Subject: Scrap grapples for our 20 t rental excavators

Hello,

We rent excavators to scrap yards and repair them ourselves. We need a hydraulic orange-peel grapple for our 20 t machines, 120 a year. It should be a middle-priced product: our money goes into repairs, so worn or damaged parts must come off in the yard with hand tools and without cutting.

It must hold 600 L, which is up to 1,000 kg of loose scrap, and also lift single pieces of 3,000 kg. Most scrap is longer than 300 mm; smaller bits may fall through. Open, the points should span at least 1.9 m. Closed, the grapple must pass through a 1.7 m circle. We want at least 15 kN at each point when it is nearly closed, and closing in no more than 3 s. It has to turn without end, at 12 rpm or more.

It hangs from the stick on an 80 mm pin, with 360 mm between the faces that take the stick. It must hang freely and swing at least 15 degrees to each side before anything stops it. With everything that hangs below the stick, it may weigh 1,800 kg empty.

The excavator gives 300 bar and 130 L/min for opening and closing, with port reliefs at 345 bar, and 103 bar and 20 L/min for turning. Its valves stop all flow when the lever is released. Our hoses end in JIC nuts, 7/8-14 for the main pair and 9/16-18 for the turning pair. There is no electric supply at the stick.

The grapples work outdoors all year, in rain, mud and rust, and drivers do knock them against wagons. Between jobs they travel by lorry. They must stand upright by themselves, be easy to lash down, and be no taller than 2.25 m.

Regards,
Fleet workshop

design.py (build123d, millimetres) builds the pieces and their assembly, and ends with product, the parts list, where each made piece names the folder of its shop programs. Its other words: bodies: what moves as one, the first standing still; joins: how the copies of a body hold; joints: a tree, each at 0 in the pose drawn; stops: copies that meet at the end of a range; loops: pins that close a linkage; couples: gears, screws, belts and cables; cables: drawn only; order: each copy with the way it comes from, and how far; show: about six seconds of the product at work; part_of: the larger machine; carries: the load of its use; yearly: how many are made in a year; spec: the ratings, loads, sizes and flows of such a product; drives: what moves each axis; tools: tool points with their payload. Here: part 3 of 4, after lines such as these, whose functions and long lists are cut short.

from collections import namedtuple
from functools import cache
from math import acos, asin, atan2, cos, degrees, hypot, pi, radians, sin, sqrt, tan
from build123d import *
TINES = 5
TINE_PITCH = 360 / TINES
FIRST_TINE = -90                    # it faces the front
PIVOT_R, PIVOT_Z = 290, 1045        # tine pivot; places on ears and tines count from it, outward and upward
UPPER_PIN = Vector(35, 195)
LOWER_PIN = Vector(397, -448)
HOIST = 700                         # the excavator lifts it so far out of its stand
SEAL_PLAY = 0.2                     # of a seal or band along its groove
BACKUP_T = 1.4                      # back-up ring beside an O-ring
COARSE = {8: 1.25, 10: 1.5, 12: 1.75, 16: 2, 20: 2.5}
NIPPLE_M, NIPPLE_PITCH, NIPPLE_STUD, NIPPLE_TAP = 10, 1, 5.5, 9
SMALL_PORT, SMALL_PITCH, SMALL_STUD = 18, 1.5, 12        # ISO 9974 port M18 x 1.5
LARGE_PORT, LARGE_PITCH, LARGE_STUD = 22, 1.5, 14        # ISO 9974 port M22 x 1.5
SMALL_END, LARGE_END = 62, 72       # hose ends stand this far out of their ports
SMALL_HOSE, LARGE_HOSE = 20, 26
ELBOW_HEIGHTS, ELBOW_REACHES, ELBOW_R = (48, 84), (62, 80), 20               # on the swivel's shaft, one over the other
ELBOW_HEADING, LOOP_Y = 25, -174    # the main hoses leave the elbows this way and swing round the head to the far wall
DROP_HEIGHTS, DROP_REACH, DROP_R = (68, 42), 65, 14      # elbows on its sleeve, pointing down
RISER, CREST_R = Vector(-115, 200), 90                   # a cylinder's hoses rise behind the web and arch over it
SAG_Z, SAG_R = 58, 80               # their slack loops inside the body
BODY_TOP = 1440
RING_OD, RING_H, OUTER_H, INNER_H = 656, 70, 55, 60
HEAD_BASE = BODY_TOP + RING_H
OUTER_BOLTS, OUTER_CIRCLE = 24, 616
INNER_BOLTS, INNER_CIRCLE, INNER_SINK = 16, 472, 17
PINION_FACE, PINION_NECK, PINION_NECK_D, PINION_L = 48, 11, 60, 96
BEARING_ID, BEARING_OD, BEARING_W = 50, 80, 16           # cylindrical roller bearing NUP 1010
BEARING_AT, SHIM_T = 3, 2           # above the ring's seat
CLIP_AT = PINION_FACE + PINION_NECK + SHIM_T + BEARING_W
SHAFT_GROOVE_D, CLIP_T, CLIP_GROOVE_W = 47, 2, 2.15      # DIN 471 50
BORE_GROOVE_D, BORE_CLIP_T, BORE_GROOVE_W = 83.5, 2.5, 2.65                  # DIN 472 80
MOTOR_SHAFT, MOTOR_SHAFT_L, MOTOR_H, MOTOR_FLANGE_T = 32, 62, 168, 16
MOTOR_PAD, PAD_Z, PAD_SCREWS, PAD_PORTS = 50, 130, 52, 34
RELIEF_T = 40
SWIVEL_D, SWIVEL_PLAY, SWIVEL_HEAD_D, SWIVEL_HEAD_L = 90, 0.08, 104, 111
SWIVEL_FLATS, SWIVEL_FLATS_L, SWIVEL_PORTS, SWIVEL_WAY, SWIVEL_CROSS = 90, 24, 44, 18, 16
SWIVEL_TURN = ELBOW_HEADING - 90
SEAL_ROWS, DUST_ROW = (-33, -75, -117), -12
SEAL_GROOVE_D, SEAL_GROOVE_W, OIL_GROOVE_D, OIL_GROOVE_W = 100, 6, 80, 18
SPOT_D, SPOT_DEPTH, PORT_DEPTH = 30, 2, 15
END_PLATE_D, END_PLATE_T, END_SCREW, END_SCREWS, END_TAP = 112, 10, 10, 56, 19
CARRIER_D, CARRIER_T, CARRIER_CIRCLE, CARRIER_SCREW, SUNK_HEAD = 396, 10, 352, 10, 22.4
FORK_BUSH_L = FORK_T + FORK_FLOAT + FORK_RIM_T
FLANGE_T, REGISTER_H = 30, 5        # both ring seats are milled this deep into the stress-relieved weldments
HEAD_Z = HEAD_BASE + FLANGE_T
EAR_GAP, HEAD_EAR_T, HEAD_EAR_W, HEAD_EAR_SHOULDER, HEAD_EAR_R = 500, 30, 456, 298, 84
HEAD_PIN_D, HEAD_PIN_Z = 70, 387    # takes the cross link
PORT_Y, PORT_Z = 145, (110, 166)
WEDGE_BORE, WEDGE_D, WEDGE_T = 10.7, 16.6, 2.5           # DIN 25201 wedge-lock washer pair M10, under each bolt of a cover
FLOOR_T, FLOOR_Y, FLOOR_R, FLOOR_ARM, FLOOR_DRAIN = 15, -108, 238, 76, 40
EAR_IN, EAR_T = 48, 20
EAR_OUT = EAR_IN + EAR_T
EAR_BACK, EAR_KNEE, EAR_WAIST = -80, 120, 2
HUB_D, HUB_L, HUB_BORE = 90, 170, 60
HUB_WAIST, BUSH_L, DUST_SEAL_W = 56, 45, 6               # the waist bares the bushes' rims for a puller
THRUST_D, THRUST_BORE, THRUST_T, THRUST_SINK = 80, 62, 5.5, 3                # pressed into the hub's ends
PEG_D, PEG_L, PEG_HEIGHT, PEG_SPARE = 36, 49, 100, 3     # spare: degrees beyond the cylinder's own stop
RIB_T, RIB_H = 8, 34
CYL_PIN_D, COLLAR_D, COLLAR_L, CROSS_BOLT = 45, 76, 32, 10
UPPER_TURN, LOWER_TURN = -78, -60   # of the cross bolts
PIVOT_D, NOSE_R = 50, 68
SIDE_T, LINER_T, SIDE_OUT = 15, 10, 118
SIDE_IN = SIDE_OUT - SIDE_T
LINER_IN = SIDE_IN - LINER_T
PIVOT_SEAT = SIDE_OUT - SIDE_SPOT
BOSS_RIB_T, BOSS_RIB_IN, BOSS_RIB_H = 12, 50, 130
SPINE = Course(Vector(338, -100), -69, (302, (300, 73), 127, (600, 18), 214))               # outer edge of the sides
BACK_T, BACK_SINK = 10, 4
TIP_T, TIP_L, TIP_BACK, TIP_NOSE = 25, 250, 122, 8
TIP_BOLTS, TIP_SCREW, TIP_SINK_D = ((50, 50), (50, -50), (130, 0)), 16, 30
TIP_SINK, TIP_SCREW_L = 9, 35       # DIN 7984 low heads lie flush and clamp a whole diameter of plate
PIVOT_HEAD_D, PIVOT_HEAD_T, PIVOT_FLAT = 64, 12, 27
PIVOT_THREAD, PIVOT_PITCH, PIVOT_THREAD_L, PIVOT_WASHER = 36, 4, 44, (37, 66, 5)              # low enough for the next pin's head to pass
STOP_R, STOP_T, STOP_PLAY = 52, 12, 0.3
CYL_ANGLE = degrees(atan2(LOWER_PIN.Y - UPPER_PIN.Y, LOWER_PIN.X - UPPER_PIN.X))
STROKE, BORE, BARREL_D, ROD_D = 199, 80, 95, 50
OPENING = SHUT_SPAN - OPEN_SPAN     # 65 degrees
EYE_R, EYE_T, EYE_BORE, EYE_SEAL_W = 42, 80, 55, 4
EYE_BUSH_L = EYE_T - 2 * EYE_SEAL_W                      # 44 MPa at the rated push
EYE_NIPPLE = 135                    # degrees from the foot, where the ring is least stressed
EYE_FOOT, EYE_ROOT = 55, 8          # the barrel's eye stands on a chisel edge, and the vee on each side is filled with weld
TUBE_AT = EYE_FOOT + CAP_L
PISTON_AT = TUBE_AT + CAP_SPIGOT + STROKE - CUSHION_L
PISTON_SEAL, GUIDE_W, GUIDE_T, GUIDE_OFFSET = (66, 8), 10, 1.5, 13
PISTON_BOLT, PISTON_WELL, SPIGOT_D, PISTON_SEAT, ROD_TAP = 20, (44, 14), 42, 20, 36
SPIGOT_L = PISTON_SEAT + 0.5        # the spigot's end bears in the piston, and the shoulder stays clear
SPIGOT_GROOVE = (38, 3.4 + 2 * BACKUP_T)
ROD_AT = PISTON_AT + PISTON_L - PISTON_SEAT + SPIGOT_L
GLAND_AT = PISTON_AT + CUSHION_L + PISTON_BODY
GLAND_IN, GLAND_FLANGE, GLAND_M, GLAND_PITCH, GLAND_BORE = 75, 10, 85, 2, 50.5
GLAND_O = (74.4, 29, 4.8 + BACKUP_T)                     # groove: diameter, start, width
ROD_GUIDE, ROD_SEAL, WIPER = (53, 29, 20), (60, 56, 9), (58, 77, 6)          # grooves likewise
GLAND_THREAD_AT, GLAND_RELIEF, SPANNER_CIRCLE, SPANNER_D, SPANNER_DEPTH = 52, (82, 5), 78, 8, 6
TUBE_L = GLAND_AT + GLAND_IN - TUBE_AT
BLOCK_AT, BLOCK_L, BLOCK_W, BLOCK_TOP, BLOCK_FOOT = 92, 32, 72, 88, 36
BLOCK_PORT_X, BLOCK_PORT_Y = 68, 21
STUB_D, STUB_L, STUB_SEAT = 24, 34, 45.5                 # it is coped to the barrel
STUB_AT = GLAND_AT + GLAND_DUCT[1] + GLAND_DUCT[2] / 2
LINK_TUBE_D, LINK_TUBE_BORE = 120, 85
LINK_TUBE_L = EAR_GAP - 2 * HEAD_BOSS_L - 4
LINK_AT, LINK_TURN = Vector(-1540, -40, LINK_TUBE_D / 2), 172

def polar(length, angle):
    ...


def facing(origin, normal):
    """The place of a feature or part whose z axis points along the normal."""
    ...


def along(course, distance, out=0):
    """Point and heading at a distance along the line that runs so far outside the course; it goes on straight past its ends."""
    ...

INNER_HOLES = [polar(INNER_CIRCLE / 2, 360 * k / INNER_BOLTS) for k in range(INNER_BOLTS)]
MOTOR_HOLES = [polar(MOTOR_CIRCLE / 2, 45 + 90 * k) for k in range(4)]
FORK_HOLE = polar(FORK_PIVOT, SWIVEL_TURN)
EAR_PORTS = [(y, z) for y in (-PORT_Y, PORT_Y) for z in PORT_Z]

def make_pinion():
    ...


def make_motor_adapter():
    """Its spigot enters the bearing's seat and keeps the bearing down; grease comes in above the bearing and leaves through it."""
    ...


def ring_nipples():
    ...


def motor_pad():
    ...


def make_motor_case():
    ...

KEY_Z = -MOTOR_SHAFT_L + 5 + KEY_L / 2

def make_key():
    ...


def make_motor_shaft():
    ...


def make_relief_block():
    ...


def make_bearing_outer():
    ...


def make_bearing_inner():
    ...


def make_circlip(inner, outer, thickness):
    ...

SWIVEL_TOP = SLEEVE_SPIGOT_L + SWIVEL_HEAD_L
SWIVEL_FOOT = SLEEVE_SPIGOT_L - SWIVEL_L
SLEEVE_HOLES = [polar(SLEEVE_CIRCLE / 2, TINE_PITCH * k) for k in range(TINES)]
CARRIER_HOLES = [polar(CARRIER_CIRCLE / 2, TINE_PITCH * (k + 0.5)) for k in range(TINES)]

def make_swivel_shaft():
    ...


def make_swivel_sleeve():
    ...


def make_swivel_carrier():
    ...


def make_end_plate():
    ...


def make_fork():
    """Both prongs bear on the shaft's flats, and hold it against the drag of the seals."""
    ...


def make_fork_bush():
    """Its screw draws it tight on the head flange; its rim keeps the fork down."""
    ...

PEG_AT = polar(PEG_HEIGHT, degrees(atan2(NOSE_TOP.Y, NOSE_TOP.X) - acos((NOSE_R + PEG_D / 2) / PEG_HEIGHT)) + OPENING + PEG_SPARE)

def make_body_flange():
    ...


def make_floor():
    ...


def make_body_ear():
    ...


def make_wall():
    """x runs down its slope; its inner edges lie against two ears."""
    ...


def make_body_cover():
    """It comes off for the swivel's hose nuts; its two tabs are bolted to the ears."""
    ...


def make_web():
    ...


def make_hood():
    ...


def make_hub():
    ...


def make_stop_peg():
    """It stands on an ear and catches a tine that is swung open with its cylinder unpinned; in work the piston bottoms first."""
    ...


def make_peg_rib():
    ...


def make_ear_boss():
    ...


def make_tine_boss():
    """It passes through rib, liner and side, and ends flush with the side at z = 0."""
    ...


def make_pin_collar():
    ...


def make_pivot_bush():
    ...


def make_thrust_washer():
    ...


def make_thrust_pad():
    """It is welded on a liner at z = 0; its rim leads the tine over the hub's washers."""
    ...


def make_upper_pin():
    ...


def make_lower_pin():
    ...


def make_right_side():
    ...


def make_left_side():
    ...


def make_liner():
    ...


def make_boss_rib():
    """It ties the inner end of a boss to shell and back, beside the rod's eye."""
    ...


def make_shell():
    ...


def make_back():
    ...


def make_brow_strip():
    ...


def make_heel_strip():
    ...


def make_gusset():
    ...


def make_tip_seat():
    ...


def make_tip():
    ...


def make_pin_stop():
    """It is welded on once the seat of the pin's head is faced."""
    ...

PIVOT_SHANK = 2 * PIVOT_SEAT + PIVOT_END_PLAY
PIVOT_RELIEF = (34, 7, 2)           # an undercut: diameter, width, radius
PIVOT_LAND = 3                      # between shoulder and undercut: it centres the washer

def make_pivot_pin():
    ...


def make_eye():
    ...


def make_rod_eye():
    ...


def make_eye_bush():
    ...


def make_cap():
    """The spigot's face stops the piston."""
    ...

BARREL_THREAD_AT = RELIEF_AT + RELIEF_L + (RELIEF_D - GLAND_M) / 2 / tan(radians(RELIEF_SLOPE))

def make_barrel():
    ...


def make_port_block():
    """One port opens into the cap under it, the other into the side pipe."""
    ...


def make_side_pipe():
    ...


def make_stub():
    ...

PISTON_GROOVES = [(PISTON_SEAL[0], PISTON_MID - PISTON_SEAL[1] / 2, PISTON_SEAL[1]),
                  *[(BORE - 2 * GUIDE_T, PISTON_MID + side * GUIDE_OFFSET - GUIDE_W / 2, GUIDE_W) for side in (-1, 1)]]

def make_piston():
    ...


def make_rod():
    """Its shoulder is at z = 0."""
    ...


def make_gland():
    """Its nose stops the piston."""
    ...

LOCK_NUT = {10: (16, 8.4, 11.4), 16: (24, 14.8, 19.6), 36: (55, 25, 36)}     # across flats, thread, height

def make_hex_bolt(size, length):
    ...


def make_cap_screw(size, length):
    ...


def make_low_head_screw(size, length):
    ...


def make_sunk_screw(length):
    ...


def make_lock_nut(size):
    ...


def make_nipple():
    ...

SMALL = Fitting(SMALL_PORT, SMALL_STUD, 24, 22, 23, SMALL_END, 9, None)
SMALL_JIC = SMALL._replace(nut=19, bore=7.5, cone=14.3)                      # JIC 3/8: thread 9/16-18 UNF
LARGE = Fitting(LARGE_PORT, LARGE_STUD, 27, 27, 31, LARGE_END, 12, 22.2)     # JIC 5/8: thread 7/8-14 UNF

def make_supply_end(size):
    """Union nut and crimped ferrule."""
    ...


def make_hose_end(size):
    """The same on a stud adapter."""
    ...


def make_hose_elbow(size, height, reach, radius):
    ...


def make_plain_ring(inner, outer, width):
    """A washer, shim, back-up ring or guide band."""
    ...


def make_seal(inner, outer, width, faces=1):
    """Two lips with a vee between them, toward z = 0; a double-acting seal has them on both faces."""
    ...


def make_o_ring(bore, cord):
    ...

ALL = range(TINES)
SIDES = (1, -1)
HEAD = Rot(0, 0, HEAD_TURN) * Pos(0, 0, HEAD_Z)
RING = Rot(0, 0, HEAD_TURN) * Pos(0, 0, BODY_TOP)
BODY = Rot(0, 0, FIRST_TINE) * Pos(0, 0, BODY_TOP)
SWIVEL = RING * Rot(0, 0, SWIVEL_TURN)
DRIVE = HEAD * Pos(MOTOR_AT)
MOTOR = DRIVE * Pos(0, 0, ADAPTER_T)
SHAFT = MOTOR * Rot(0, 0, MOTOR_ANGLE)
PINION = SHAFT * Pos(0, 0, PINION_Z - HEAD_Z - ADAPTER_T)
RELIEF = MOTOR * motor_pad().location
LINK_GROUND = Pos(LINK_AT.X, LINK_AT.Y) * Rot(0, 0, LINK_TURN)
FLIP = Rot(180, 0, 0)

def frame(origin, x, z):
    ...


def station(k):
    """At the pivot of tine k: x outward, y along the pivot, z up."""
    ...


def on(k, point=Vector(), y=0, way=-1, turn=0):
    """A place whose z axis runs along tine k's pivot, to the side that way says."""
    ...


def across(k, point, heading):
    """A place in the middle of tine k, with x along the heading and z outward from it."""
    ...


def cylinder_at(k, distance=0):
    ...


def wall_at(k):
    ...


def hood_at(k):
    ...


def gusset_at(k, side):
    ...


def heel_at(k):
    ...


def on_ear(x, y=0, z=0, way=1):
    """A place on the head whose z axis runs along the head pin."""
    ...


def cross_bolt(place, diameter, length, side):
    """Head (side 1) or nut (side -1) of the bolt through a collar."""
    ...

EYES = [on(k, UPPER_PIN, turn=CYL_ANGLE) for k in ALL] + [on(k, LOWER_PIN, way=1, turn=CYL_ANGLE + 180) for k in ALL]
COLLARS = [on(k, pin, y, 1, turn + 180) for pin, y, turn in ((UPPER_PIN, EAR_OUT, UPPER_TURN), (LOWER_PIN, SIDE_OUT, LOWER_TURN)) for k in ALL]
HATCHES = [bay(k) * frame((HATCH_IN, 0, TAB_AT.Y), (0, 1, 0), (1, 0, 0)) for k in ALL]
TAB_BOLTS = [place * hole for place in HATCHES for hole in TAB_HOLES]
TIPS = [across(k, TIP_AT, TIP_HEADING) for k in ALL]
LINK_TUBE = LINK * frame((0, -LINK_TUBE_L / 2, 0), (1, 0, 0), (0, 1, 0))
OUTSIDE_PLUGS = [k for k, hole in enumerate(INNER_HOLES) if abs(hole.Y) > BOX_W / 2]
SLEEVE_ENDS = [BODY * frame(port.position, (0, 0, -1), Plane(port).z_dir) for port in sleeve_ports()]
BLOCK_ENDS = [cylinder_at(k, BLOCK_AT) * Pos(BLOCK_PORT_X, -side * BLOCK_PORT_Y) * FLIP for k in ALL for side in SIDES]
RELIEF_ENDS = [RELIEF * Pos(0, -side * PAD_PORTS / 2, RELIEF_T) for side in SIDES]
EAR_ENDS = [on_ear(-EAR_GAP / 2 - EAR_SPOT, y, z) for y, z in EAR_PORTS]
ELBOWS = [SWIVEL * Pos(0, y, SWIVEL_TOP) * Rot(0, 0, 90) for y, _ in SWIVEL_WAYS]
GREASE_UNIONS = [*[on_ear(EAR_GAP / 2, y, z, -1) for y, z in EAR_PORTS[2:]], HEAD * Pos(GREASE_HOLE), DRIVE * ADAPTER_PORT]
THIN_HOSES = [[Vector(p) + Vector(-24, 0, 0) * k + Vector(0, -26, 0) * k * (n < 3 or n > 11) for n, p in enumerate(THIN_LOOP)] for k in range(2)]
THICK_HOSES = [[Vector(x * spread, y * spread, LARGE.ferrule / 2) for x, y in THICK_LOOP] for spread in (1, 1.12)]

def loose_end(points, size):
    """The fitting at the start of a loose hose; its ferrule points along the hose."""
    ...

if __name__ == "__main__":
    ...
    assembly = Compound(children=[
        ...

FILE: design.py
        *[RING * Pos(hole) * Pos(0, 0, INNER_H - INNER_SINK) * make_cap_screw(16, 70) for hole in INNER_HOLES],  # Ring screw
        MOTOR * make_motor_case(),  # Motor case-1
        SHAFT * make_motor_shaft(),  # Motor shaft-1
        SHAFT * Pos(0, 0, KEY_Z) * make_key(),  # Key-1
        DRIVE * make_motor_adapter(),  # Motor adapter-1
        *[MOTOR * Pos(hole) * Pos(0, 0, MOTOR_FLANGE_T) * make_cap_screw(12, 55) for hole in MOTOR_HOLES],  # Motor screw
        RELIEF * make_relief_block(),  # Relief block-1
        *[RELIEF * Pos(side * PAD_SCREWS / 2, 0, RELIEF_T) * make_cap_screw(8, 50) for side in SIDES],  # Relief screw
        PINION * make_pinion(),  # Pinion-1
        PINION * Pos(0, 0, PINION_FACE + PINION_NECK) * make_plain_ring(BEARING_ID + 0.2, 62, SHIM_T),  # Pinion shim-1
        PINION * Pos(0, 0, CLIP_AT - BEARING_W) * make_bearing_outer(),  # Pinion bearing outer-1
        PINION * Pos(0, 0, CLIP_AT - BEARING_W) * make_bearing_inner(),  # Pinion bearing inner-1
        PINION * Pos(0, 0, CLIP_AT) * make_circlip(SHAFT_GROOVE_D, 57, CLIP_T),  # Pinion circlip-1
        PINION * Pos(0, 0, CLIP_AT - BEARING_W - BORE_CLIP_T) * make_circlip(70, BORE_GROOVE_D, BORE_CLIP_T),  # Bearing circlip-1

        SWIVEL * make_swivel_shaft(),  # Swivel shaft-1
        BODY * make_swivel_sleeve(),  # Swivel sleeve-1
        *[BODY * Pos(0, 0, row - SEAL_GROOVE_W / 2) * make_seal(SWIVEL_D - 1.6, SEAL_GROOVE_D, SEAL_GROOVE_W - SEAL_PLAY, 2) for row in SEAL_ROWS],  # Swivel seal
        BODY * Pos(0, 0, DUST_ROW - SEAL_GROOVE_W / 2) * make_seal(SWIVEL_D - 1.6, SEAL_GROOVE_D, SEAL_GROOVE_W - SEAL_PLAY),  # Swivel dust seal-1
        SWIVEL * Pos(0, 0, SWIVEL_FOOT - END_PLATE_T) * make_end_plate(),  # End plate-1
        *[SWIVEL * Pos(side * END_SCREWS / 2, 0, SWIVEL_FOOT - END_PLATE_T) * FLIP * make_cap_screw(10, 25) for side in SIDES],  # End screw
        BODY * make_swivel_carrier(),  # Swivel carrier-1
        *[BODY * Pos(hole) * Pos(0, 0, CARRIER_T) * make_cap_screw(12, 30) for hole in SLEEVE_HOLES],  # Sleeve screw
        *[BODY * Pos(hole) * Pos(0, 0, CARRIER_T) * make_sunk_screw(30) for hole in CARRIER_HOLES],  # Carrier screw
        HEAD * Rot(0, 0, SWIVEL_TURN) * make_fork(),  # Fork-1
        HEAD * Pos(FORK_HOLE) * make_fork_bush(),  # Fork bush-1
        HEAD * Pos(FORK_HOLE) * Pos(0, 0, FORK_BUSH_L) * make_cap_screw(12, 35),  # Fork screw-1
        ELBOWS[0] * make_hose_elbow(LARGE, ELBOW_HEIGHTS[0], ELBOW_REACHES[0], ELBOW_R),  # Short hose elbow-1
        ELBOWS[1] * make_hose_elbow(LARGE, ELBOW_HEIGHTS[1], ELBOW_REACHES[1], ELBOW_R),  # Long hose elbow-1
        *[place * make_hose_elbow(SMALL, DROP_HEIGHTS[0], DROP_REACH, DROP_R) for place in SLEEVE_ENDS[::2]],  # Long sleeve elbow
        *[place * make_hose_elbow(SMALL, DROP_HEIGHTS[1], DROP_REACH, DROP_R) for place in SLEEVE_ENDS[1::2]],  # Short sleeve elbow
        *[place * make_hose_end(LARGE) for place in EAR_ENDS[:2]],  # Large hose end
        *[place * make_hose_end(SMALL) for place in BLOCK_ENDS + RELIEF_ENDS + EAR_ENDS[2:]],  # Hose end
        *[loose_end(way, LARGE) * make_supply_end(LARGE) for points in THICK_HOSES for way in (points, points[::-1])],  # Large supply end
        *[loose_end(points[::-1], SMALL) * make_supply_end(SMALL_JIC) for points in THIN_HOSES],  # Small supply end

        BODY * Pos(0, 0, -FLANGE_T) * make_body_flange(),  # Body flange-1
        Rot(0, 0, FIRST_TINE) * Pos(0, 0, PIVOT_Z + FLOOR_Y - FLOOR_T) * make_floor(),  # Floor-1
        *[on(k, y=y) * make_body_ear() for k in ALL for y in (EAR_OUT, -EAR_IN)],  # Body ear
        *[wall_at(k) * make_wall() for k in ALL],  # Wall
        *[station(k) * frame((EAR_BACK, 0, FLOOR_Y), (0, 1, 0), (1, 0, 0)) * make_web() for k in ALL],  # Web
        *[hood_at(k) * make_hood() for k in ALL],  # Hood
        *[on(k, y=HUB_L / 2) * make_hub() for k in ALL],  # Hub
        *[on(k, PEG_AT, side * (EAR_OUT + PEG_L / 2)) * make_stop_peg() for k in ALL for side in SIDES],  # Stop peg
        *[station(k) * frame((PEG_AT.X - side * RIB_T / 2, side * EAR_OUT, PEG_AT.Y + PEG_D / 2), (0, side, 0), (side, 0, 0)) * make_peg_rib() for k in ALL for side in SIDES],  # Peg rib
        *[on(k, UPPER_PIN, side * EAR_IN, -side) * make_ear_boss() for k in ALL for side in SIDES],  # Ear boss
        *[place * make_body_cover() for place in HATCHES],  # Body cover
        *[place * make_plain_ring(WEDGE_BORE, WEDGE_D, WEDGE_T) for place in TAB_BOLTS],  # Tab lock washer
        *[place * Pos(0, 0, WEDGE_T) * make_hex_bolt(10, 20) for place in TAB_BOLTS],  # Tab bolt
        *[on(k, y=side * (HUB_L / 2 - THRUST_SINK - DUST_SEAL_W), way=-side) * make_pivot_bush() for k in ALL for side in SIDES],  # Pivot bush
        *[on(k, y=side * (HUB_L / 2 - THRUST_SINK), way=-side) * make_seal(PIVOT_D - 1.2, HUB_BORE + 0.2, DUST_SEAL_W) for k in ALL for side in SIDES],  # Pivot seal
        *[on(k, y=side * (HUB_L / 2 - THRUST_SINK), way=side) * make_thrust_washer() for k in ALL for side in SIDES],  # Thrust washer
        *[on(k, UPPER_PIN, -EAR_OUT, 1, UPPER_TURN) * make_upper_pin() for k in ALL],  # Upper pin
        *[on(k, LOWER_PIN, -SIDE_OUT, 1, LOWER_TURN) * make_lower_pin() for k in ALL],  # Lower pin
        *[place * make_pin_collar() for place in COLLARS[:TINES]],  # Ear collar
        *[place * make_pin_collar() for place in COLLARS[TINES:]],  # Tine collar
        *[cross_bolt(place, COLLAR_D, COLLAR_L, 1) * make_hex_bolt(10, 90) for place in COLLARS],  # Cross bolt
        *[cross_bolt(place, COLLAR_D, COLLAR_L, -1) * make_lock_nut(10) for place in COLLARS],  # Lock nut

        *[on(k, y=SIDE_OUT) * make_right_side() for k in ALL],  # Right side
        *[on(k, y=-SIDE_OUT) * make_left_side() for k in ALL],  # Left side
        *[on(k, y=y) * make_liner() for k in ALL for y in (SIDE_IN, -LINER_IN)],  # Liner
        *[on(k) * make_shell() for k in ALL],  # Shell
        *[on(k) * make_back() for k in ALL],  # Back
        *[across(k, *along(SPINE, 0, -BACK_SINK)) * make_brow_strip() for k in ALL],  # Brow strip
        *[heel_at(k) * make_heel_strip() for k in ALL],  # Heel strip
        *[gusset_at(k, side) * make_gusset() for k in ALL for side in SIDES],  # Gusset
        *[on(k, LOWER_PIN, side * SIDE_OUT, -side) * make_tine_boss() for k in ALL for side in SIDES],  # Tine boss
        *[on(k, y=y) * make_boss_rib() for k in ALL for y in (BOSS_RIB_IN + BOSS_RIB_T, -BOSS_RIB_IN)],  # Boss rib
        *[on(k, y=side * LINER_IN, way=-side) * make_thrust_pad() for k in ALL for side in SIDES],  # Thrust pad
        *[place * make_tip_seat() for place in TIPS],  # Tip seat
        *[place * FLIP * make_tip() for place in TIPS],  # Tip
        *[place * FLIP * Pos(x, y, TIP_T - TIP_SINK) * make_low_head_screw(TIP_SCREW, TIP_SCREW_L) for place in TIPS for x, y in TIP_BOLTS],  # Tip screw
        *[on(k, y=SIDE_OUT + STOP_T) * make_pin_stop() for k in ALL],  # Pin stop

        *[on(k, y=PIVOT_SEAT) * make_pivot_pin() for k in ALL],  # Pivot pin
        *[on(k, y=PIVOT_SEAT - PIVOT_SHANK) * make_plain_ring(*PIVOT_WASHER) for k in ALL],  # Pivot washer
        *[on(k, y=PIVOT_SEAT - PIVOT_SHANK - PIVOT_WASHER[2]) * make_lock_nut(PIVOT_THREAD) for k in ALL],  # Pivot nut

        *[place * make_eye() for place in EYES[:TINES]],  # Eye
        *[place * make_rod_eye() for place in EYES[TINES:]],  # Rod eye
        *[place * Pos(0, 0, -EYE_BUSH_L / 2) * make_eye_bush() for place in EYES],  # Eye bush
        *[place * turn * Pos(0, 0, -EYE_T / 2) * make_seal(CYL_PIN_D - 1.2, EYE_BORE + 0.2, EYE_SEAL_W) for place in EYES for turn in (FLIP, Location())],  # Eye seal
        *[cylinder_at(k, EYE_FOOT) * make_cap() for k in ALL],  # Cap
        *[cylinder_at(k, TUBE_AT) * make_barrel() for k in ALL],  # Barrel
        *[cylinder_at(k, BLOCK_AT) * make_port_block() for k in ALL],  # Port block
        *[cylinder_at(k) * make_side_pipe() for k in ALL],  # Side pipe
        *[cylinder_at(k, STUB_AT) * frame((0, STUB_SEAT, 0), (0, 0, -1), (0, 1, 0)) * make_stub() for k in ALL],  # Stub
        *[cylinder_at(k, GLAND_AT) * make_gland() for k in ALL],  # Gland
        *[cylinder_at(k, GLAND_AT + GLAND_O[1] + (GLAND_O[2] - BACKUP_T) / 2) * make_o_ring(74, 3.5) for k in ALL],  # Gland O-ring
        *[cylinder_at(k, GLAND_AT + GLAND_O[1] + GLAND_O[2] - BACKUP_T) * make_plain_ring(GLAND_O[0], BORE, BACKUP_T) for k in ALL],  # Gland back-up ring
        *[cylinder_at(k, GLAND_AT + ROD_GUIDE[1]) * make_plain_ring(ROD_D + 0.04, ROD_GUIDE[0], ROD_GUIDE[2] - SEAL_PLAY) for k in ALL],  # Rod guide
        *[cylinder_at(k, GLAND_AT + ROD_SEAL[1] + SEAL_PLAY) * make_seal(ROD_D - 1.6, ROD_SEAL[0], ROD_SEAL[2] - SEAL_PLAY) for k in ALL],  # Rod seal
        *[cylinder_at(k, GLAND_AT + WIPER[1] + WIPER[2]) * FLIP * make_seal(ROD_D - 1.2, WIPER[0], WIPER[2] - SEAL_PLAY) for k in ALL],  # Wiper
        *[cylinder_at(k, ROD_AT) * make_rod() for k in ALL],  # Rod
        *[cylinder_at(k, ROD_AT - SPIGOT_L / 2) * make_o_ring(38, 2.5) for k in ALL],  # Spigot O-ring
        *[cylinder_at(k, ROD_AT - SPIGOT_L / 2) * turn * Pos(0, 0, -SPIGOT_GROOVE[1] / 2) * make_plain_ring(SPIGOT_GROOVE[0], SPIGOT_D, BACKUP_T) for k in ALL for turn in (FLIP, Location())],  # Spigot back-up ring
        *[cylinder_at(k, PISTON_AT) * make_piston() for k in ALL],  # Piston
        *[cylinder_at(k, PISTON_AT + PISTON_GROOVES[0][1]) * make_seal(PISTON_SEAL[0], BORE + 2.2, PISTON_SEAL[1] - SEAL_PLAY, 2) for k in ALL],  # Piston seal
        *[cylinder_at(k, PISTON_AT + start) * make_plain_ring(d, BORE - 0.08, GUIDE_W - SEAL_PLAY) for k in ALL for d, start, _ in PISTON_GROOVES[1:]],  # Piston guide
        *[cylinder_at(k, PISTON_AT + PISTON_WELL[1]) * FLIP * make_hex_bolt(PISTON_BOLT, 70) for k in ALL],  # Piston bolt

        *[place * facing(polar(EYE_R, EYE_NIPPLE), polar(1, EYE_NIPPLE)) * make_nipple() for place in EYES],  # Nipple
        *[on(k, y=PIVOT_SEAT + PIVOT_HEAD_T, way=1) * make_nipple() for k in ALL],  # Nipple
        *[RING * place * make_nipple() for place in ring_nipples()],  # Nipple
        *[on_ear(EAR_GAP / 2 + HEAD_EAR_T + 12, y, z) * make_nipple() for y, z in EAR_PORTS[2:]],  # Nipple
        LINK_TUBE * facing((LINK_TUBE_D / 2, 0, LINK_TUBE_L / 2), (1, 0, 0)) * make_nipple(),  # Nipple-20
    ])


# ================================================================ product
YELLOW, BLACK = "#d9a420 paint", "#141417 paint"
S355, S235, ALLOY, CASE = "structural steel S355", "mild steel S235", "alloy steel 42CrMo4", "case-hardening steel 16MnCr5"
IRON, BRONZE, BEARING_STEEL = "ductile iron", "phosphor bronze", "bearing steel 100Cr6"
WEAR = "wear steel 450 HB"


def copies(name, first, last=None):
    return [f"{name}-{n}" for n in range(first, (last or first) + 1)]


def of(k, *names, each=1, skip=0):
    """The copies that belong to tine k; skip passes over those listed before the tines' own."""
    return [copy for name in names for copy in copies(name, skip + k * each + 1, skip + (k + 1) * each)]


def xyz(vector):
    return [round(v, 7) for v in vector]


def point_of(place, *point):
    return xyz((place * Pos(*point) if point else place).position)


def way_of(place, *way):
    return xyz((place * Pos(*(way or (0, 0, 1)))).position - place.position)


def thread(male, d, pitch, start, end):
    return {"male": male, "d": d, "pitch": pitch, "from": xyz(start), "to": xyz(end)}


def stud(d, pitch, length):
    return thread(True, d, pitch, (0, 0, 0), (0, 0, -length))


def port(place, d, pitch, depth):
    return thread(False, d, pitch, point_of(place), point_of(place, 0, 0, -depth))


def shop(material, finish, *names, **more):
    return {name: {"folder": name.lower().replace(" ", "_"), "material": material, "finish": finish, **more} for name in names}


def unit(name, grams, finish="zinc steel", material="steel", **more):
    return {"bought": name, "grams": grams, "finish": finish, "material": material, **more}


SLEWING_RING = "four-point ball slewing ring bearing 656 x 70, sealed, with centring diameters, internal gear module 6 x 70"
ORBITAL_MOTOR = "hydraulic orbital motor 250 cm3, 175 bar, SAE A four-bolt flange, 32 mm keyed shaft"
WEDGE_WASHER = "DIN 25201 wedge-lock washer pair M10, 10.7 x 16.6 x 2.5"
PIECES = {
    **shop(S235, BLACK, "Stand half"),
    **shop(S355, YELLOW, "Link cheek", "Link deck", "Link web", "Link tube", "Link pad", "Link collar", "Head flange", "Collar ear", "Port ear", "Head box",
           "Stop bar", "Head boss", "Head collar", "Body flange", "Floor", "Body ear", "Wall", "Web", "Hood", "Hub", "Stop peg", "Peg rib", "Ear boss"),
    **shop(S235, YELLOW, "Name plate", "Side cover", "Lid", "Body cover"),
    **shop(S355, YELLOW, "Ear collar", folder="pin_collar"),
    **shop(S355, BLACK, "Tine collar", folder="pin_collar"),
    **shop(S355, BLACK, "Right side", "Left side", "Liner", "Back", "Brow strip", "Heel strip", "Gusset", "Tine boss", "Boss rib", "Thrust pad", "Pin stop", "Lashing eye",
           "Cap", "Eye", "Rod eye", "Port block", "Stub"),
    **shop(S235, BLACK, "Side pipe"),
    **shop(WEAR, BLACK, "Shell", "Tip seat", "Tip"),
    **shop(S355, BLACK, "Barrel", inside="steel", threads=[thread(False, GLAND_M, GLAND_PITCH, (0, 0, TUBE_L), (0, 0, BARREL_THREAD_AT))]),
    **shop(IRON, "blackened steel", "Gland", threads=[thread(True, GLAND_M, GLAND_PITCH, (0, 0, GLAND_THREAD_AT), (0, 0, GLAND_IN - GLAND_RELIEF[1]))]),
    **shop(ALLOY, "steel", "Piston"),
    **shop(IRON, "blackened steel", "Swivel sleeve"),
    **shop(ALLOY, "chrome", "Rod", "Swivel shaft"),
    **shop(ALLOY, "blackened steel", "Head pin", "Link pin", "Upper pin", "Lower pin"),
    **shop(ALLOY, "blackened steel", "Pivot pin", threads=[thread(True, PIVOT_THREAD, PIVOT_PITCH, (0, 0, PIVOT_SHANK + PIVOT_LAND + PIVOT_RELIEF[1]), (0, 0, PIVOT_SHANK + PIVOT_THREAD_L))]),
    **shop(CASE, "steel", "Pinion", "Pivot bush", "Eye bush", "Link bush"),
    **shop(BRONZE, "bronze", "Thrust washer"),
    **shop(S355, "zinc steel", "Swivel carrier", "End plate", "Fork", "Fork bush", "Motor adapter"),
    # All screws are class 10.9. Those without a lock nut or lock washer, and the glands, are set in thread lock.
    **{name: {"bought": size} for name, size in {
        "Link cross bolt": "ISO4017 M16x150", "Head cross bolt": "ISO4017 M16x140", "Large lock nut": "ISO7040 M16", "Cross bolt": "ISO4017 M10x90",
        "Lock nut": "ISO7040 M10", "Ring screw": "ISO4762 M16x70", "Motor screw": "ISO4762 M12x55", "Fork screw": "ISO4762 M12x35",
        "Relief screw": "ISO4762 M8x50", "End screw": "ISO4762 M10x25", "Sleeve screw": "ISO4762 M12x30", "Carrier screw": "ISO10642 M10x30",
        "Tab bolt": "ISO4017 M10x20", "Piston bolt": "ISO4017 M20x70", "Gland O-ring": "ORING 74x3.5", "Spigot O-ring": "ORING 38x2.5"}.items()},
    "Cover bolt": {"bought": "ISO4017 M10x20", "finish": YELLOW},
    "Cover lock washer": unit(WEDGE_WASHER, 2.3, YELLOW),
    "Tab lock washer": unit(WEDGE_WASHER, 2.3),
    "Ring bolt": {"bought": "ISO4017 M16x80", "finish": YELLOW},
    "Tip screw": unit("DIN 7984 low-head socket cap screw M16x35, class 010.9", 76, "blackened steel", threads=[stud(TIP_SCREW, COARSE[TIP_SCREW], TIP_SCREW_L)]),
    "Pivot nut": unit("DIN 985 lock nut M36", 400, threads=[thread(False, PIVOT_THREAD, PIVOT_PITCH, (0, 0, 0), (0, 0, LOCK_NUT[PIVOT_THREAD][1]))]),
    "Pivot washer": unit("ISO 7089 washer 37 x 66 x 5", 92),
    "Outer ring": unit(SLEWING_RING, 36000, YELLOW, ALLOY, threads=[port(place, NIPPLE_M, NIPPLE_PITCH, NIPPLE_TAP) for place in ring_nipples()]),
    "Inner ring": unit(SLEWING_RING, 44000, "blackened steel", ALLOY),
    "Motor case": unit(ORBITAL_MOTOR, 7600, "dark grey paint", "cast iron",
                       threads=[port(motor_pad().location * Pos(side * PAD_SCREWS / 2, 0), 8, COARSE[8], 14) for side in SIDES]),
    "Motor shaft": unit(ORBITAL_MOTOR, 830, "steel"),
    "Key": unit("DIN 6885 A parallel key 10 x 8 x 45", 27, "steel"),
    "Relief block": unit("crossover relief valve block for the motor, with its two face seals, set to 150 bar, 40 L/min", 1500,
                         threads=[port(Pos(0, side * PAD_PORTS / 2, RELIEF_T), SMALL_PORT, SMALL_PITCH, PORT_DEPTH) for side in SIDES]),
    "Pinion bearing outer": unit("cylindrical roller bearing NUP 1010, 50 x 80 x 16", 170, "steel", BEARING_STEEL),
    "Pinion bearing inner": unit("cylindrical roller bearing NUP 1010, 50 x 80 x 16", 110, "steel", BEARING_STEEL),
    "Pinion shim": unit("DIN 988 shim washer 50 x 62 x 2", 16, "steel"),
    "Pinion circlip": unit("DIN 471 circlip 50 x 2", 11, "blackened steel", "spring steel", flexible=True),
    "Bearing circlip": unit("DIN 472 circlip 80 x 2.5", 22, "blackened steel", "spring steel", flexible=True),
    "Access plug": unit("push-in plug 26 mm", 5, "black rubber", "rubber NBR"),
    "Swivel seal": unit("rotary pressure seal 90 x 100, 400 bar", 9, "black rubber", "rubber NBR"),
    "Swivel dust seal": unit("dust seal 90 x 100", 9, "black rubber", "rubber NBR"),
    "Pivot seal": unit("pin dust seal 50 x 60 x 6", 8, "black rubber", "rubber NBR"),
    "Eye seal": unit("pin dust seal 45 x 55 x 4", 4, "black rubber", "rubber NBR"),
    "Gland back-up ring": unit("split back-up ring 74.4 x 80 x 1.4, 400 bar", 2, "white plastic", "PTFE", flexible=True),
    "Spigot back-up ring": unit("split back-up ring 38 x 42 x 1.4, 400 bar", 1, "white plastic", "PTFE", flexible=True),
    "Rod seal": unit("U-cup rod seal 50 x 60 x 9, 400 bar", 8, "#1f8f6f plastic", "TPU"),
    "Wiper": unit("rod wiper 50 x 58 x 6", 5, "#1f8f6f plastic", "TPU"),
    "Piston seal": unit("double-acting piston seal 80 x 66 x 8, 400 bar", 14, "black rubber", "rubber NBR"),
    "Rod guide": unit("split guide band 50 x 53 x 20", 10, "#5f9f90 plastic", "PTFE", flexible=True),
    "Piston guide": unit("split guide band 80 x 77 x 10", 8, "#5f9f90 plastic", "PTFE", flexible=True),
    "Nipple": unit("DIN 71412 A grease nipple M10 x 1", 7, threads=[stud(NIPPLE_M, NIPPLE_PITCH, NIPPLE_STUD)]),
    "Nipple extension": unit("grease nipple extension M10 x 1", 35, YELLOW, threads=[stud(NIPPLE_M, NIPPLE_PITCH, 7), port(Pos(0, 0, 12), NIPPLE_M, NIPPLE_PITCH, 8)]),
    "Grease union": unit("grease line union 6 mm, M10 x 1", 18, threads=[stud(NIPPLE_M, NIPPLE_PITCH, 7)]),
    "Hose end": unit("crimped hose end DN10 with union nut and M18 x 1.5 stud, 400 bar", 150, threads=[stud(SMALL_PORT, SMALL_PITCH, SMALL_STUD)]),
    "Small supply end": unit("crimped hose end DN10 with JIC 3/8 union nut, 400 bar", 100),
    "Large supply end": unit("crimped hose end DN16 with JIC 5/8 union nut, 350 bar", 210),
    "Small adapter": unit("hydraulic adapter M18 x 1.5 to JIC 3/8", 65, YELLOW, threads=[stud(SMALL_PORT, SMALL_PITCH, SMALL_STUD)]),
    "Large adapter": unit("hydraulic adapter M22 x 1.5 to JIC 5/8", 130, YELLOW, threads=[stud(LARGE_PORT, LARGE_PITCH, LARGE_STUD)]),
    **{name: unit(f"crimped hose end DN16, {kind}, with union nut and M22 x 1.5 stud, 350 bar", grams, threads=[stud(LARGE_PORT, LARGE_PITCH, LARGE_STUD)])
       for name, kind, grams in (("Large hose end", "straight", 280), ("Short hose elbow", "90 degrees", 340), ("Long hose elbow", "90 degrees, long drop", 400))},
    **{name: unit(f"crimped hose end DN10, {kind}, with union nut and M18 x 1.5 stud, 400 bar", grams, threads=[stud(SMALL_PORT, SMALL_PITCH, SMALL_STUD)])
       for name, kind, grams in (("Short sleeve elbow", "90 degrees", 190), ("Long sleeve elbow", "90 degrees, long drop", 210))},
}

LOOSE_ENDS = copies("Large supply end", 1, 4) + copies("Small supply end", 1, 2)
LINK_COPIES = ["Link tube-1", "Link deck-1", "Link collar-1", "Link pin-1", "Link cross bolt-1", "Large lock nut-1", "Nipple-20",
               *of(0, "Link web", "Link cheek", "Link pad", "Link bush", each=2)]
HEAD_COPIES = ["Head flange-1", "Collar ear-1", "Port ear-1", "Head box-1", "Head collar-1", "Name plate-1", "Head pin-1", "Head cross bolt-1", "Large lock nut-2",
               "Lid-1", "Outer ring-1", "Motor case-1", "Relief block-1", "Pinion bearing outer-1", "Bearing circlip-1", "Motor adapter-1", "Swivel shaft-1", "End plate-1", "Fork-1",
               "Fork bush-1", "Fork screw-1", "Short hose elbow-1", "Long hose elbow-1", *copies("Hose end", 11, 14), *copies("Nipple", 16, 19),
               *[copy for name, count in (("Stop bar", 2), ("Head boss", 2), ("Side cover", 2), ("Cover lock washer", 12), ("Cover bolt", 12), ("Access plug", len(OUTSIDE_PLUGS)),
                                          ("Large adapter", 2), ("Small adapter", 2), ("Nipple extension", 2), ("Grease union", 4), ("Ring bolt", OUTER_BOLTS), ("Motor screw", 4), ("Relief screw", 2),
                                          ("End screw", 2), ("Large hose end", 2)) for copy in copies(name, 1, count)]]
BODIES = {
    "stand": [*copies("Stand half", 1, 2), *copies("Lashing eye", 1, TINES), *LOOSE_ENDS],
    "link": LINK_COPIES,
    "head": HEAD_COPIES,
    "pinion": ["Pinion-1", "Motor shaft-1", "Key-1", "Pinion shim-1", "Pinion bearing inner-1", "Pinion circlip-1"],
    "body": ["Body flange-1", "Floor-1", "Inner ring-1", "Swivel sleeve-1", "Swivel carrier-1", "Swivel dust seal-1", *copies("Swivel seal", 1, 3), *copies("Ring screw", 1, INNER_BOLTS),
             *[copy for k in ALL for copy in of(k, "Wall", "Web", "Hood", "Hub", "Body cover", "Upper pin", "Ear collar", "Cross bolt", "Lock nut", "Sleeve screw", "Carrier screw")
               + of(k, "Long sleeve elbow", "Short sleeve elbow") + of(k, "Body ear", "Stop peg", "Peg rib", "Ear boss", "Tab lock washer", "Tab bolt", "Pivot bush", "Pivot seal", "Thrust washer", each=2)]],
    **{f"tine {k + 1}": of(k, "Shell", "Right side", "Left side", "Back", "Brow strip", "Heel strip", "Tip seat", "Tip", "Pin stop", "Pivot pin", "Pivot washer", "Pivot nut", "Lower pin", "Tine collar")
       + of(k, "Liner", "Gusset", "Tine boss", "Boss rib", "Thrust pad", each=2) + of(k, "Tip screw", each=3) + of(k, "Cross bolt", "Lock nut", skip=TINES) + of(k, "Nipple", skip=2 * TINES) for k in ALL},
    **{f"barrel {k + 1}": of(k, "Barrel", "Cap", "Eye", "Eye bush", "Port block", "Side pipe", "Stub", "Gland", "Gland O-ring", "Gland back-up ring", "Rod guide", "Rod seal", "Wiper", "Nipple")
       + of(k, "Eye seal", "Hose end", each=2) for k in ALL},
    **{f"rod {k + 1}": of(k, "Rod", "Rod eye", "Piston", "Piston seal", "Piston bolt", "Spigot O-ring") + of(k, "Piston guide", "Spigot back-up ring", each=2)
       + of(TINES + k, "Eye bush", "Nipple") + of(TINES + k, "Eye seal", each=2) for k in ALL},
}


def joined(how, these, those):
    """Each of these to its fellow among those, or all of them to the only one."""
    return [[a, b, how] for a, b in zip(these, those * len(these))]


# The side pipes are TIG welded; all other welds are MAG fillet, butt or plug welds. Their beads are not drawn
# Head, body and rod are stress-relieved at 550 C after welding, before they are finish-machined; the rod is preheated as well.
JOINS = [
    ["Stand half-1", "Stand half-2", "weld"],
    *[[f"Lashing eye-{k + 1}", f"Stand half-{1 + int((FIRST_TINE + k * TINE_PITCH) % 360 // 180)}", "weld"] for k in ALL],
    *[join for other in ("Link tube-1", "Link deck-1", "Link cheek-1", "Link cheek-2") for join in joined("weld", copies("Link web", 1, 2), [other])],
    *joined("weld", copies("Link cheek", 1, 2), ["Link deck-1"]), *joined("weld", copies("Link pad", 1, 2), copies("Link cheek", 1, 2)),
    ["Link collar-1", "Link cheek-1", "weld"], *joined("press", copies("Link bush", 1, 2), ["Link tube-1"]),
    *[[ear, other, "weld"] for ear in ("Collar ear-1", "Port ear-1") for other in ("Head flange-1", "Head box-1", "Stop bar-1", "Stop bar-2")],
    ["Head box-1", "Head flange-1", "weld"], ["Head boss-2", "Port ear-1", "weld"], *joined("weld", ["Head boss-1", "Head collar-1", "Name plate-1"], ["Collar ear-1"]),
    *joined("press", copies("Access plug", 1, len(OUTSIDE_PLUGS)), ["Head flange-1"]),
    ["Pinion bearing outer-1", "Head flange-1", "press"], ["Pinion bearing inner-1", "Pinion-1", "press"],
]
for k in ALL:
    ears, sides, liners = of(k, "Body ear", each=2), of(k, "Right side", "Left side"), of(k, "Liner", each=2)
    for other in ("Body flange-1", "Floor-1", *of(k, "Web", "Hood", "Hub")):
        JOINS += joined("weld", ears, [other])
    JOINS += joined("weld", [ears[0], f"Body ear-{2 * ((k + 1) % TINES) + 2}"], of(k, "Wall"))
    JOINS += joined("weld", of(k, "Stop peg", "Peg rib", "Ear boss", each=2) + of(k, "Ear collar"), ears) + joined("weld", of(k, "Peg rib", each=2), of(k, "Stop peg", each=2))
    JOINS += joined("press", of(k, "Pivot bush", "Pivot seal", "Thrust washer", each=2), of(k, "Hub"))
    JOINS += joined("weld", liners + of(k, "Gusset", "Tine boss", each=2) + of(k, "Tine collar"), sides) + joined("weld", of(k, "Pin stop"), sides) + joined("weld", sides, of(k, "Tip seat"))
    JOINS += joined("weld", sides + liners + of(k, "Gusset", each=2) + of(k, "Tip seat"), of(k, "Shell")) + joined("weld", sides + liners + of(k, "Brow strip", "Heel strip"), of(k, "Back"))
    bosses, ribs = of(k, "Tine boss", each=2), of(k, "Boss rib", each=2)
    JOINS += joined("weld", of(k, "Thrust pad", each=2), liners) + joined("weld", bosses, ribs) + joined("weld", ribs, of(k, "Shell")) + joined("weld", ribs, of(k, "Back"))
    JOINS += joined("weld", of(k, "Cap", "Stub"), of(k, "Barrel")) + joined("weld", of(k, "Port block", "Stub"), of(k, "Side pipe"))
    JOINS += joined("weld", of(k, "Eye", "Port block"), of(k, "Cap")) + joined("weld", of(k, "Rod eye"), of(k, "Rod"))
    for n, name in ((k, "Eye"), (TINES + k, "Rod eye")):
        JOINS += joined("press", of(n, "Eye bush") + of(n, "Eye seal", each=2), of(k, name))

OPEN_ARM = LOWER_PIN.rotate(Axis.Z, OPENING) - UPPER_PIN
BARREL_SWING = degrees(atan2(OPEN_ARM.Y, OPEN_ARM.X)) - CYL_ANGLE
LIFTED = {"hoist": HOIST}
JOINTS = [
    # The grapple only lies in its stand, on the backs of its tines; the excavator lifts it out by the head pin before anything else moves.
    {"name": "hoist", "type": "slide", "on": "stand", "moves": "head", "at": point_of(HEAD, 0, 0, HEAD_PIN_Z), "axis": [0, 0, 1], "range": [0, HOIST], "loose": True},
    {"name": "loose link", "type": "slide", "on": "stand", "moves": "link", "at": xyz(LINK_AT), "axis": [0, 0, 1], "range": [0, LINK_TUBE_D], "loose": True},
    {"name": "slew", "type": "hinge", "on": "head", "moves": "body", "at": [0, 0, HEAD_BASE], "axis": [0, 0, 1], "after": LIFTED},
    {"name": "pinion", "type": "hinge", "on": "head", "moves": "pinion", "at": point_of(MOTOR), "axis": [0, 0, 1]},
    *[joint for k in ALL for joint in (
        {"name": f"barrel {k + 1}", "type": "hinge", "on": "body", "moves": f"barrel {k + 1}", "at": point_of(on(k, UPPER_PIN)), "axis": way_of(on(k)), "range": [0, round(BARREL_SWING + 0.05, 1)],
         "after": LIFTED},
        {"name": f"cylinder {k + 1}", "type": "slide", "on": f"barrel {k + 1}", "moves": f"rod {k + 1}", "at": point_of(cylinder_at(k, GLAND_AT)), "axis": way_of(cylinder_at(k)),
         "range": [-STROKE, 0], "after": LIFTED},
        {"name": f"tine {k + 1}", "type": "hinge", "on": "body", "moves": f"tine {k + 1}", "at": point_of(on(k)), "axis": way_of(on(k)), "range": [0, round(OPENING, 2)], "after": LIFTED})],
]


def mouth(body, place, length, way=1):
    """Where a hose leaves (1) or enters (-1) its fitting."""
    return [body, point_of(place, 0, 0, length), way_of(place, 0, 0, way)]


def hose(diameter, *through, finish="black rubber"):
    return {"d": diameter, "finish": finish, "through": list(through)}


def cylinder_hose(k, n):
    """It comes from an elbow beyond the next tine and hangs in a loop inside the body, which takes up the barrel's swing."""
    elbow, y = (SLEEVE_ENDS[2 * ((k + 1) % TINES) + n] * Pos(DROP_REACH, 0, DROP_HEIGHTS[n])).position, SIDES[n] * BLOCK_PORT_Y
    foot = (station(k) * Pos(RISER.X, y, SAG_Z)).position
    span, up = foot - Vector(elbow.X, elbow.Y, foot.Z), Vector(0, 0, 1)
    loop = [(elbow, -up), (foot - span + up * (span.length - SAG_R), -up), (foot - span.normalized() * SAG_R, span.normalized()),
            (foot + up * SAG_R, up), (foot + up * (RISER.Y - SAG_Z), up)]
    return hose(SMALL_HOSE, *[["body", xyz(point), xyz(way)] for point, way in loop],
                ["body", point_of(station(k), RISER.X + CREST_R, y, RISER.Y + CREST_R), way_of(station(k), 1, 0, 0)], mouth(f"barrel {k + 1}", BLOCK_ENDS[2 * k + n], SMALL_END, -1))


def in_head(point, way):
    return ["head", point_of(HEAD, *point), way_of(HEAD, *Vector(way).normalized())]


def main_hose(n):
    """It runs along the head's wall and swings round to its elbow on a radius of 110 mm."""
    end = polar(SWIVEL_PORTS / 2 + ELBOW_REACHES[0], ELBOW_HEADING) + Vector(0, 0, BODY_TOP + SWIVEL_TOP + ELBOW_HEIGHTS[n] - HEAD_Z)
    radius = (end.Y - LOOP_Y) / (1 + cos(radians(ELBOW_HEADING)))
    centre, turns = end + polar(radius, ELBOW_HEADING - 90), [(180 + ELBOW_HEADING) * step / 4 for step in range(5)]
    loop = [in_head(centre + polar(radius, turn - 90), polar(1, turn)) for turn in turns]
    if n:  # the rear elbow stands further back
        loop.append(["head", point_of(ELBOWS[n], ELBOW_REACHES[n], 0, ELBOW_HEIGHTS[n]), way_of(ELBOWS[n], -1, 0, 0)])
    return hose(LARGE_HOSE, mouth("head", EAR_ENDS[n], LARGE_END), *loop)


def slew_hose(n):
    """It passes the motor and turns back to the relief block in a half circle, of 80 mm radius or more."""
    end = (HEAD.inverse() * RELIEF_ENDS[n] * Pos(0, 0, SMALL_END + SMALL_HOSE)).position
    start = Vector(end.X, PORT_Y, PORT_Z[n])
    return hose(SMALL_HOSE, mouth("head", EAR_ENDS[2 + n], SMALL_END), in_head(start, (1, 0, 0)), in_head((start + end) / 2 + Vector((end - start).length / 2, 0), end - start),
                in_head(end, (-1, 0, 0)), mouth("head", RELIEF_ENDS[n], SMALL_END, -1))


def grease_line(n, *through):
    return hose(6, mouth("head", GREASE_UNIONS[n], 18), *through, mouth("head", GREASE_UNIONS[2 + n], 18, -1), finish="white plastic")


def loose_hose(points, diameter):
    ahead = [points[min(n + 1, len(points) - 1)] - points[max(n - 1, 0)] for n in range(len(points))]
    return hose(diameter, *[["stand", point_of(LINK_GROUND, *point), way_of(LINK_GROUND, *way.normalized())] for point, way in zip(points, ahead)])


# Supply: there is no electric part. The excavator's two closed-centre valves feed four ports in the port ear and stop all flow when let go.
#   close and open, 300 bar, 130 L/min: large adapters, two DN16 hoses, swivel, ten DN10 hoses, the five cylinders in parallel
#   slew left and right, 103 bar, 20 L/min: small adapters, two DN10 hoses, relief block (150 bar, the brake), motor
#   grease: two nipples on the collar ear, two 6 mm lines, one to the ring gear and one to the pinion's bearing
# The hoses are compact spiral hose to ISO 18752: DN10 for 420 bar, least bend radius 65 mm; DN16 for 350 bar, 100 mm.
# The valves' port reliefs, at 345 bar, guard both tine lines. The cylinder hoses are undone through the body's covers.
CABLES = [
    *[cylinder_hose(k, n) for k in ALL for n in range(2)],
    *[route(n) for route in (main_hose, slew_hose) for n in range(2)],
    grease_line(0), grease_line(1, in_head((0, PORT_Y + 27, 60), (-1, 0, -0.4))),
    *[loose_hose(points, SMALL_HOSE) for points in THIN_HOSES],
    *[loose_hose(points, LARGE_HOSE + 4) for points in THICK_HOSES],  # in their spiral wrap
    *[hose(SMALL.ferrule, *[mouth("stand", loose_end(points, SMALL), z) for z in (11, SMALL_END)], finish="zinc steel") for points in THIN_HOSES],
]


def put(these, place=None, way=(0, 0, 1), travel=100, **more):
    """A step of the assembly: these come from that way, given in the place's frame."""
    these = [these] if isinstance(these, str) else these
    return {"put": these, "from": way_of(place, *way), "travel": travel, **more} if place is not None else {"put": these, **more}


def lead(these, place, *moves):
    return put(these, path=[way_of(place, *move) for move in moves])


def group(name, *steps):
    return {"group": name, "steps": list(steps)}


X, Y, Z, NX, NY, NZ = (1, 0, 0), (0, 1, 0), (0, 0, 1), (-1, 0, 0), (0, -1, 0), (0, 0, -1)
WORLD = Location()


def lock_pin(pin, bolt, nut, place, length, reach):
    return [put(pin, place, NZ, length), lead(bolt, place, (reach, 0, 0), (0, 0, 30), (0, 2 * reach, 0)), put(nut, place, NX, 40)]


def eye_steps(n):
    seals = of(n, "Eye seal", each=2)
    return [put(of(n, "Eye bush"), EYES[n], Z, 90), put(seals[0], EYES[n], Z, 20), put(seals[1], EYES[n], NZ, 20), put(of(n, "Nipple"), EYES[n], polar(1, EYE_NIPPLE), 30)]


# Seals and guide bands are folded or stretched into their grooves
def cylinder_steps(k):
    at = cylinder_at(k)
    return [
        group(f"pipe {k + 1}", put(of(k, "Side pipe")), put(of(k, "Port block"), at, NY, 30), put(of(k, "Stub"), at, Z, 30)),
        group(f"barrel {k + 1}", put(of(k, "Barrel")), put(of(k, "Cap"), at, NZ, 40), put(of(k, "Eye"), at, NZ, 30),
              put(f"@pipe {k + 1}", at, polar(1, 30), 100), *eye_steps(k),
              put(of(k, "Hose end", each=2), at, NZ, 120)),
        group(f"gland {k + 1}", put(of(k, "Gland")), put(of(k, "Rod guide"), in_place="opened"), put(of(k, "Rod seal"), in_place="opened"),
              put(of(k, "Wiper"), in_place="opened"), put(of(k, "Gland back-up ring"), in_place="opened"), put(of(k, "Gland O-ring"), in_place="opened")),
        group(f"piston {k + 1}", put(of(k, "Piston")), put(of(k, "Piston seal"), in_place="opened"), put(of(k, "Piston guide", each=2), in_place="opened")),
        group(f"rod {k + 1}", put(of(k, "Rod")), put(of(k, "Rod eye"), at, Z, 30), *eye_steps(TINES + k), put(f"@gland {k + 1}", at, NZ, 110),
              put(of(k, "Spigot back-up ring", each=2), in_place="opened"), put(of(k, "Spigot O-ring"), in_place="opened"),
              put(f"@piston {k + 1}", at, NZ, 40), put(of(k, "Piston bolt"), at, NZ, 90)),
        group(f"cylinder {k + 1}", put(f"@barrel {k + 1}"), put(f"@rod {k + 1}", at, Z, 200)),
    ]


def ear_steps(k):
    at, (right, left) = station(k), of(k, "Body ear", each=2)
    bosses, pegs, ribs = (of(k, name, each=2) for name in ("Ear boss", "Stop peg", "Peg rib"))
    return [
        group(f"right ear {k + 1}", put(right), put(bosses[0], at, NY, 30), put([pegs[0], *of(k, "Ear collar")], at, Y, 30), put(ribs[0], at, Y, 70)),
        group(f"left ear {k + 1}", put(left), put(bosses[1], at, Y, 30), put(pegs[1], at, NY, 30), put(ribs[1], at, NY, 70)),
        group(f"ears {k + 1}", put(f"@right ear {k + 1}"), put(of(k, "Web", "Hood"), at, NY, 60), put(f"@left ear {k + 1}", at, NY, 60), put(of(k, "Hub"), at, Y, 260)),
    ]


def tine_steps(k):
    at, tip = station(k), TIPS[k]
    liners, pads, bosses, ribs, gussets = (of(k, name, each=2) for name in ("Liner", "Thrust pad", "Tine boss", "Boss rib", "Gusset"))
    return [
        group(f"right side {k + 1}", put(of(k, "Right side")), put(liners[0], at, NY, 100), put(pads[0], at, NY, 30)),
        group(f"left side {k + 1}", put(of(k, "Left side")), put(liners[1], at, Y, 100), put(pads[1], at, Y, 30)),
        group(f"right boss {k + 1}", put(ribs[0]), put(bosses[0], at, Y, 40)),
        group(f"left boss {k + 1}", put(ribs[1]), put(bosses[1], at, NY, 40)),
        group(f"tine {k + 1}", put(of(k, "Shell")), put(of(k, "Tip seat"), tip, Z, 60), put(of(k, "Back"), at, Y, 450),
              put(f"@right boss {k + 1}", at, Y, 300), put(f"@left boss {k + 1}", at, NY, 300),
              put(f"@right side {k + 1}", at, Y, 300), put(f"@left side {k + 1}", at, NY, 300), put(of(k, "Tine collar"), at, Y, 40), put(of(k, "Brow strip", "Heel strip"), at, X, 80),
              put(gussets[0], at, (1, 1, -0.4), 200), put(gussets[1], at, (1, -1, -0.4), 200), put(of(k, "Pin stop"), at, Y, 40),
              put(of(k, "Tip"), tip, NZ, 50), put(of(k, "Tip screw", each=3), tip, NZ, 60)),
    ]


def bolt_cover(n, place):
    return [put(of(n, name, each=4)[corner], place, Z, 30) for corner in range(4) for name in ("Cover lock washer", "Cover bolt")]


def through_window(these, start, rise):
    """Into the head box by a side window, to its middle, over to the place and down."""
    return lead(these, HEAD, (0, 0, rise), (-start.X, -start.Y, 0), (0, -400, 0))


# Each weldment is finish-machined and painted before its bushes, bearings and screws go in; the hoses follow their fittings.
ORDER = [
    *[step for k in ALL for step in cylinder_steps(k) + ear_steps(k) + tine_steps(k)],
    group("body", put("Floor-1"), *[put(f"@ears {k + 1}", station(k), X, 300) for k in ALL], *[put(of(k, "Wall"), BODY, Z, 420) for k in ALL], put("Body flange-1", BODY, Z, 60),
          *[put(of(k, name, each=2)[n], station(k), (0, side, 0), 60) for k in ALL for name in ("Pivot bush", "Pivot seal", "Thrust washer") for n, side in enumerate(SIDES)]),
    group("swivel", put("Swivel sleeve-1"), put([*copies("Swivel seal", 1, 3), "Swivel dust seal-1"], in_place="opened"), put("Swivel carrier-1", BODY, Z, 40),
          put(copies("Sleeve screw", 1, TINES), BODY, Z, 50), put("Swivel shaft-1", BODY, Z, 180), put("End plate-1", BODY, NZ, 30), put(copies("End screw", 1, 2), BODY, NZ, 40)),
    group("collar ear", put("Collar ear-1"), put("Head boss-1", HEAD, NX, 40), put(["Head collar-1", "Name plate-1"], HEAD, X, 40)),
    group("port ear", put("Port ear-1"), put("Head boss-2", HEAD, X, 40)),
    group("slewing ring", put(["Outer ring-1", "Inner ring-1"]), *[put(f"Nipple-{16 + n}", RING * place, Z, 30) for n, place in enumerate(ring_nipples())]),
    group("head", put("Head flange-1"), put("Head box-1", HEAD, Z, 60), put("@collar ear", HEAD, X, 120), put("@port ear", HEAD, NX, 120), put(copies("Stop bar", 1, 2), HEAD, X, 600),
          put("Bearing circlip-1", HEAD, NZ, 30), put(["Pinion bearing outer-1", "Pinion bearing inner-1"], HEAD, Z, 500),
          put("Pinion shim-1", HEAD, NZ, 30), put("Pinion-1", HEAD, NZ, 60), put("Pinion circlip-1", HEAD, Z, 500),
          put("@slewing ring", HEAD, NZ, 100), put(copies("Ring bolt", 1, OUTER_BOLTS), HEAD, NZ, 100)),
    group("motor", put(["Motor case-1", "Motor shaft-1"]), put("Key-1", SHAFT, X, 30)),
    group("adapter", put("Motor adapter-1"), put("Grease union-4", HEAD, Y, 30)),
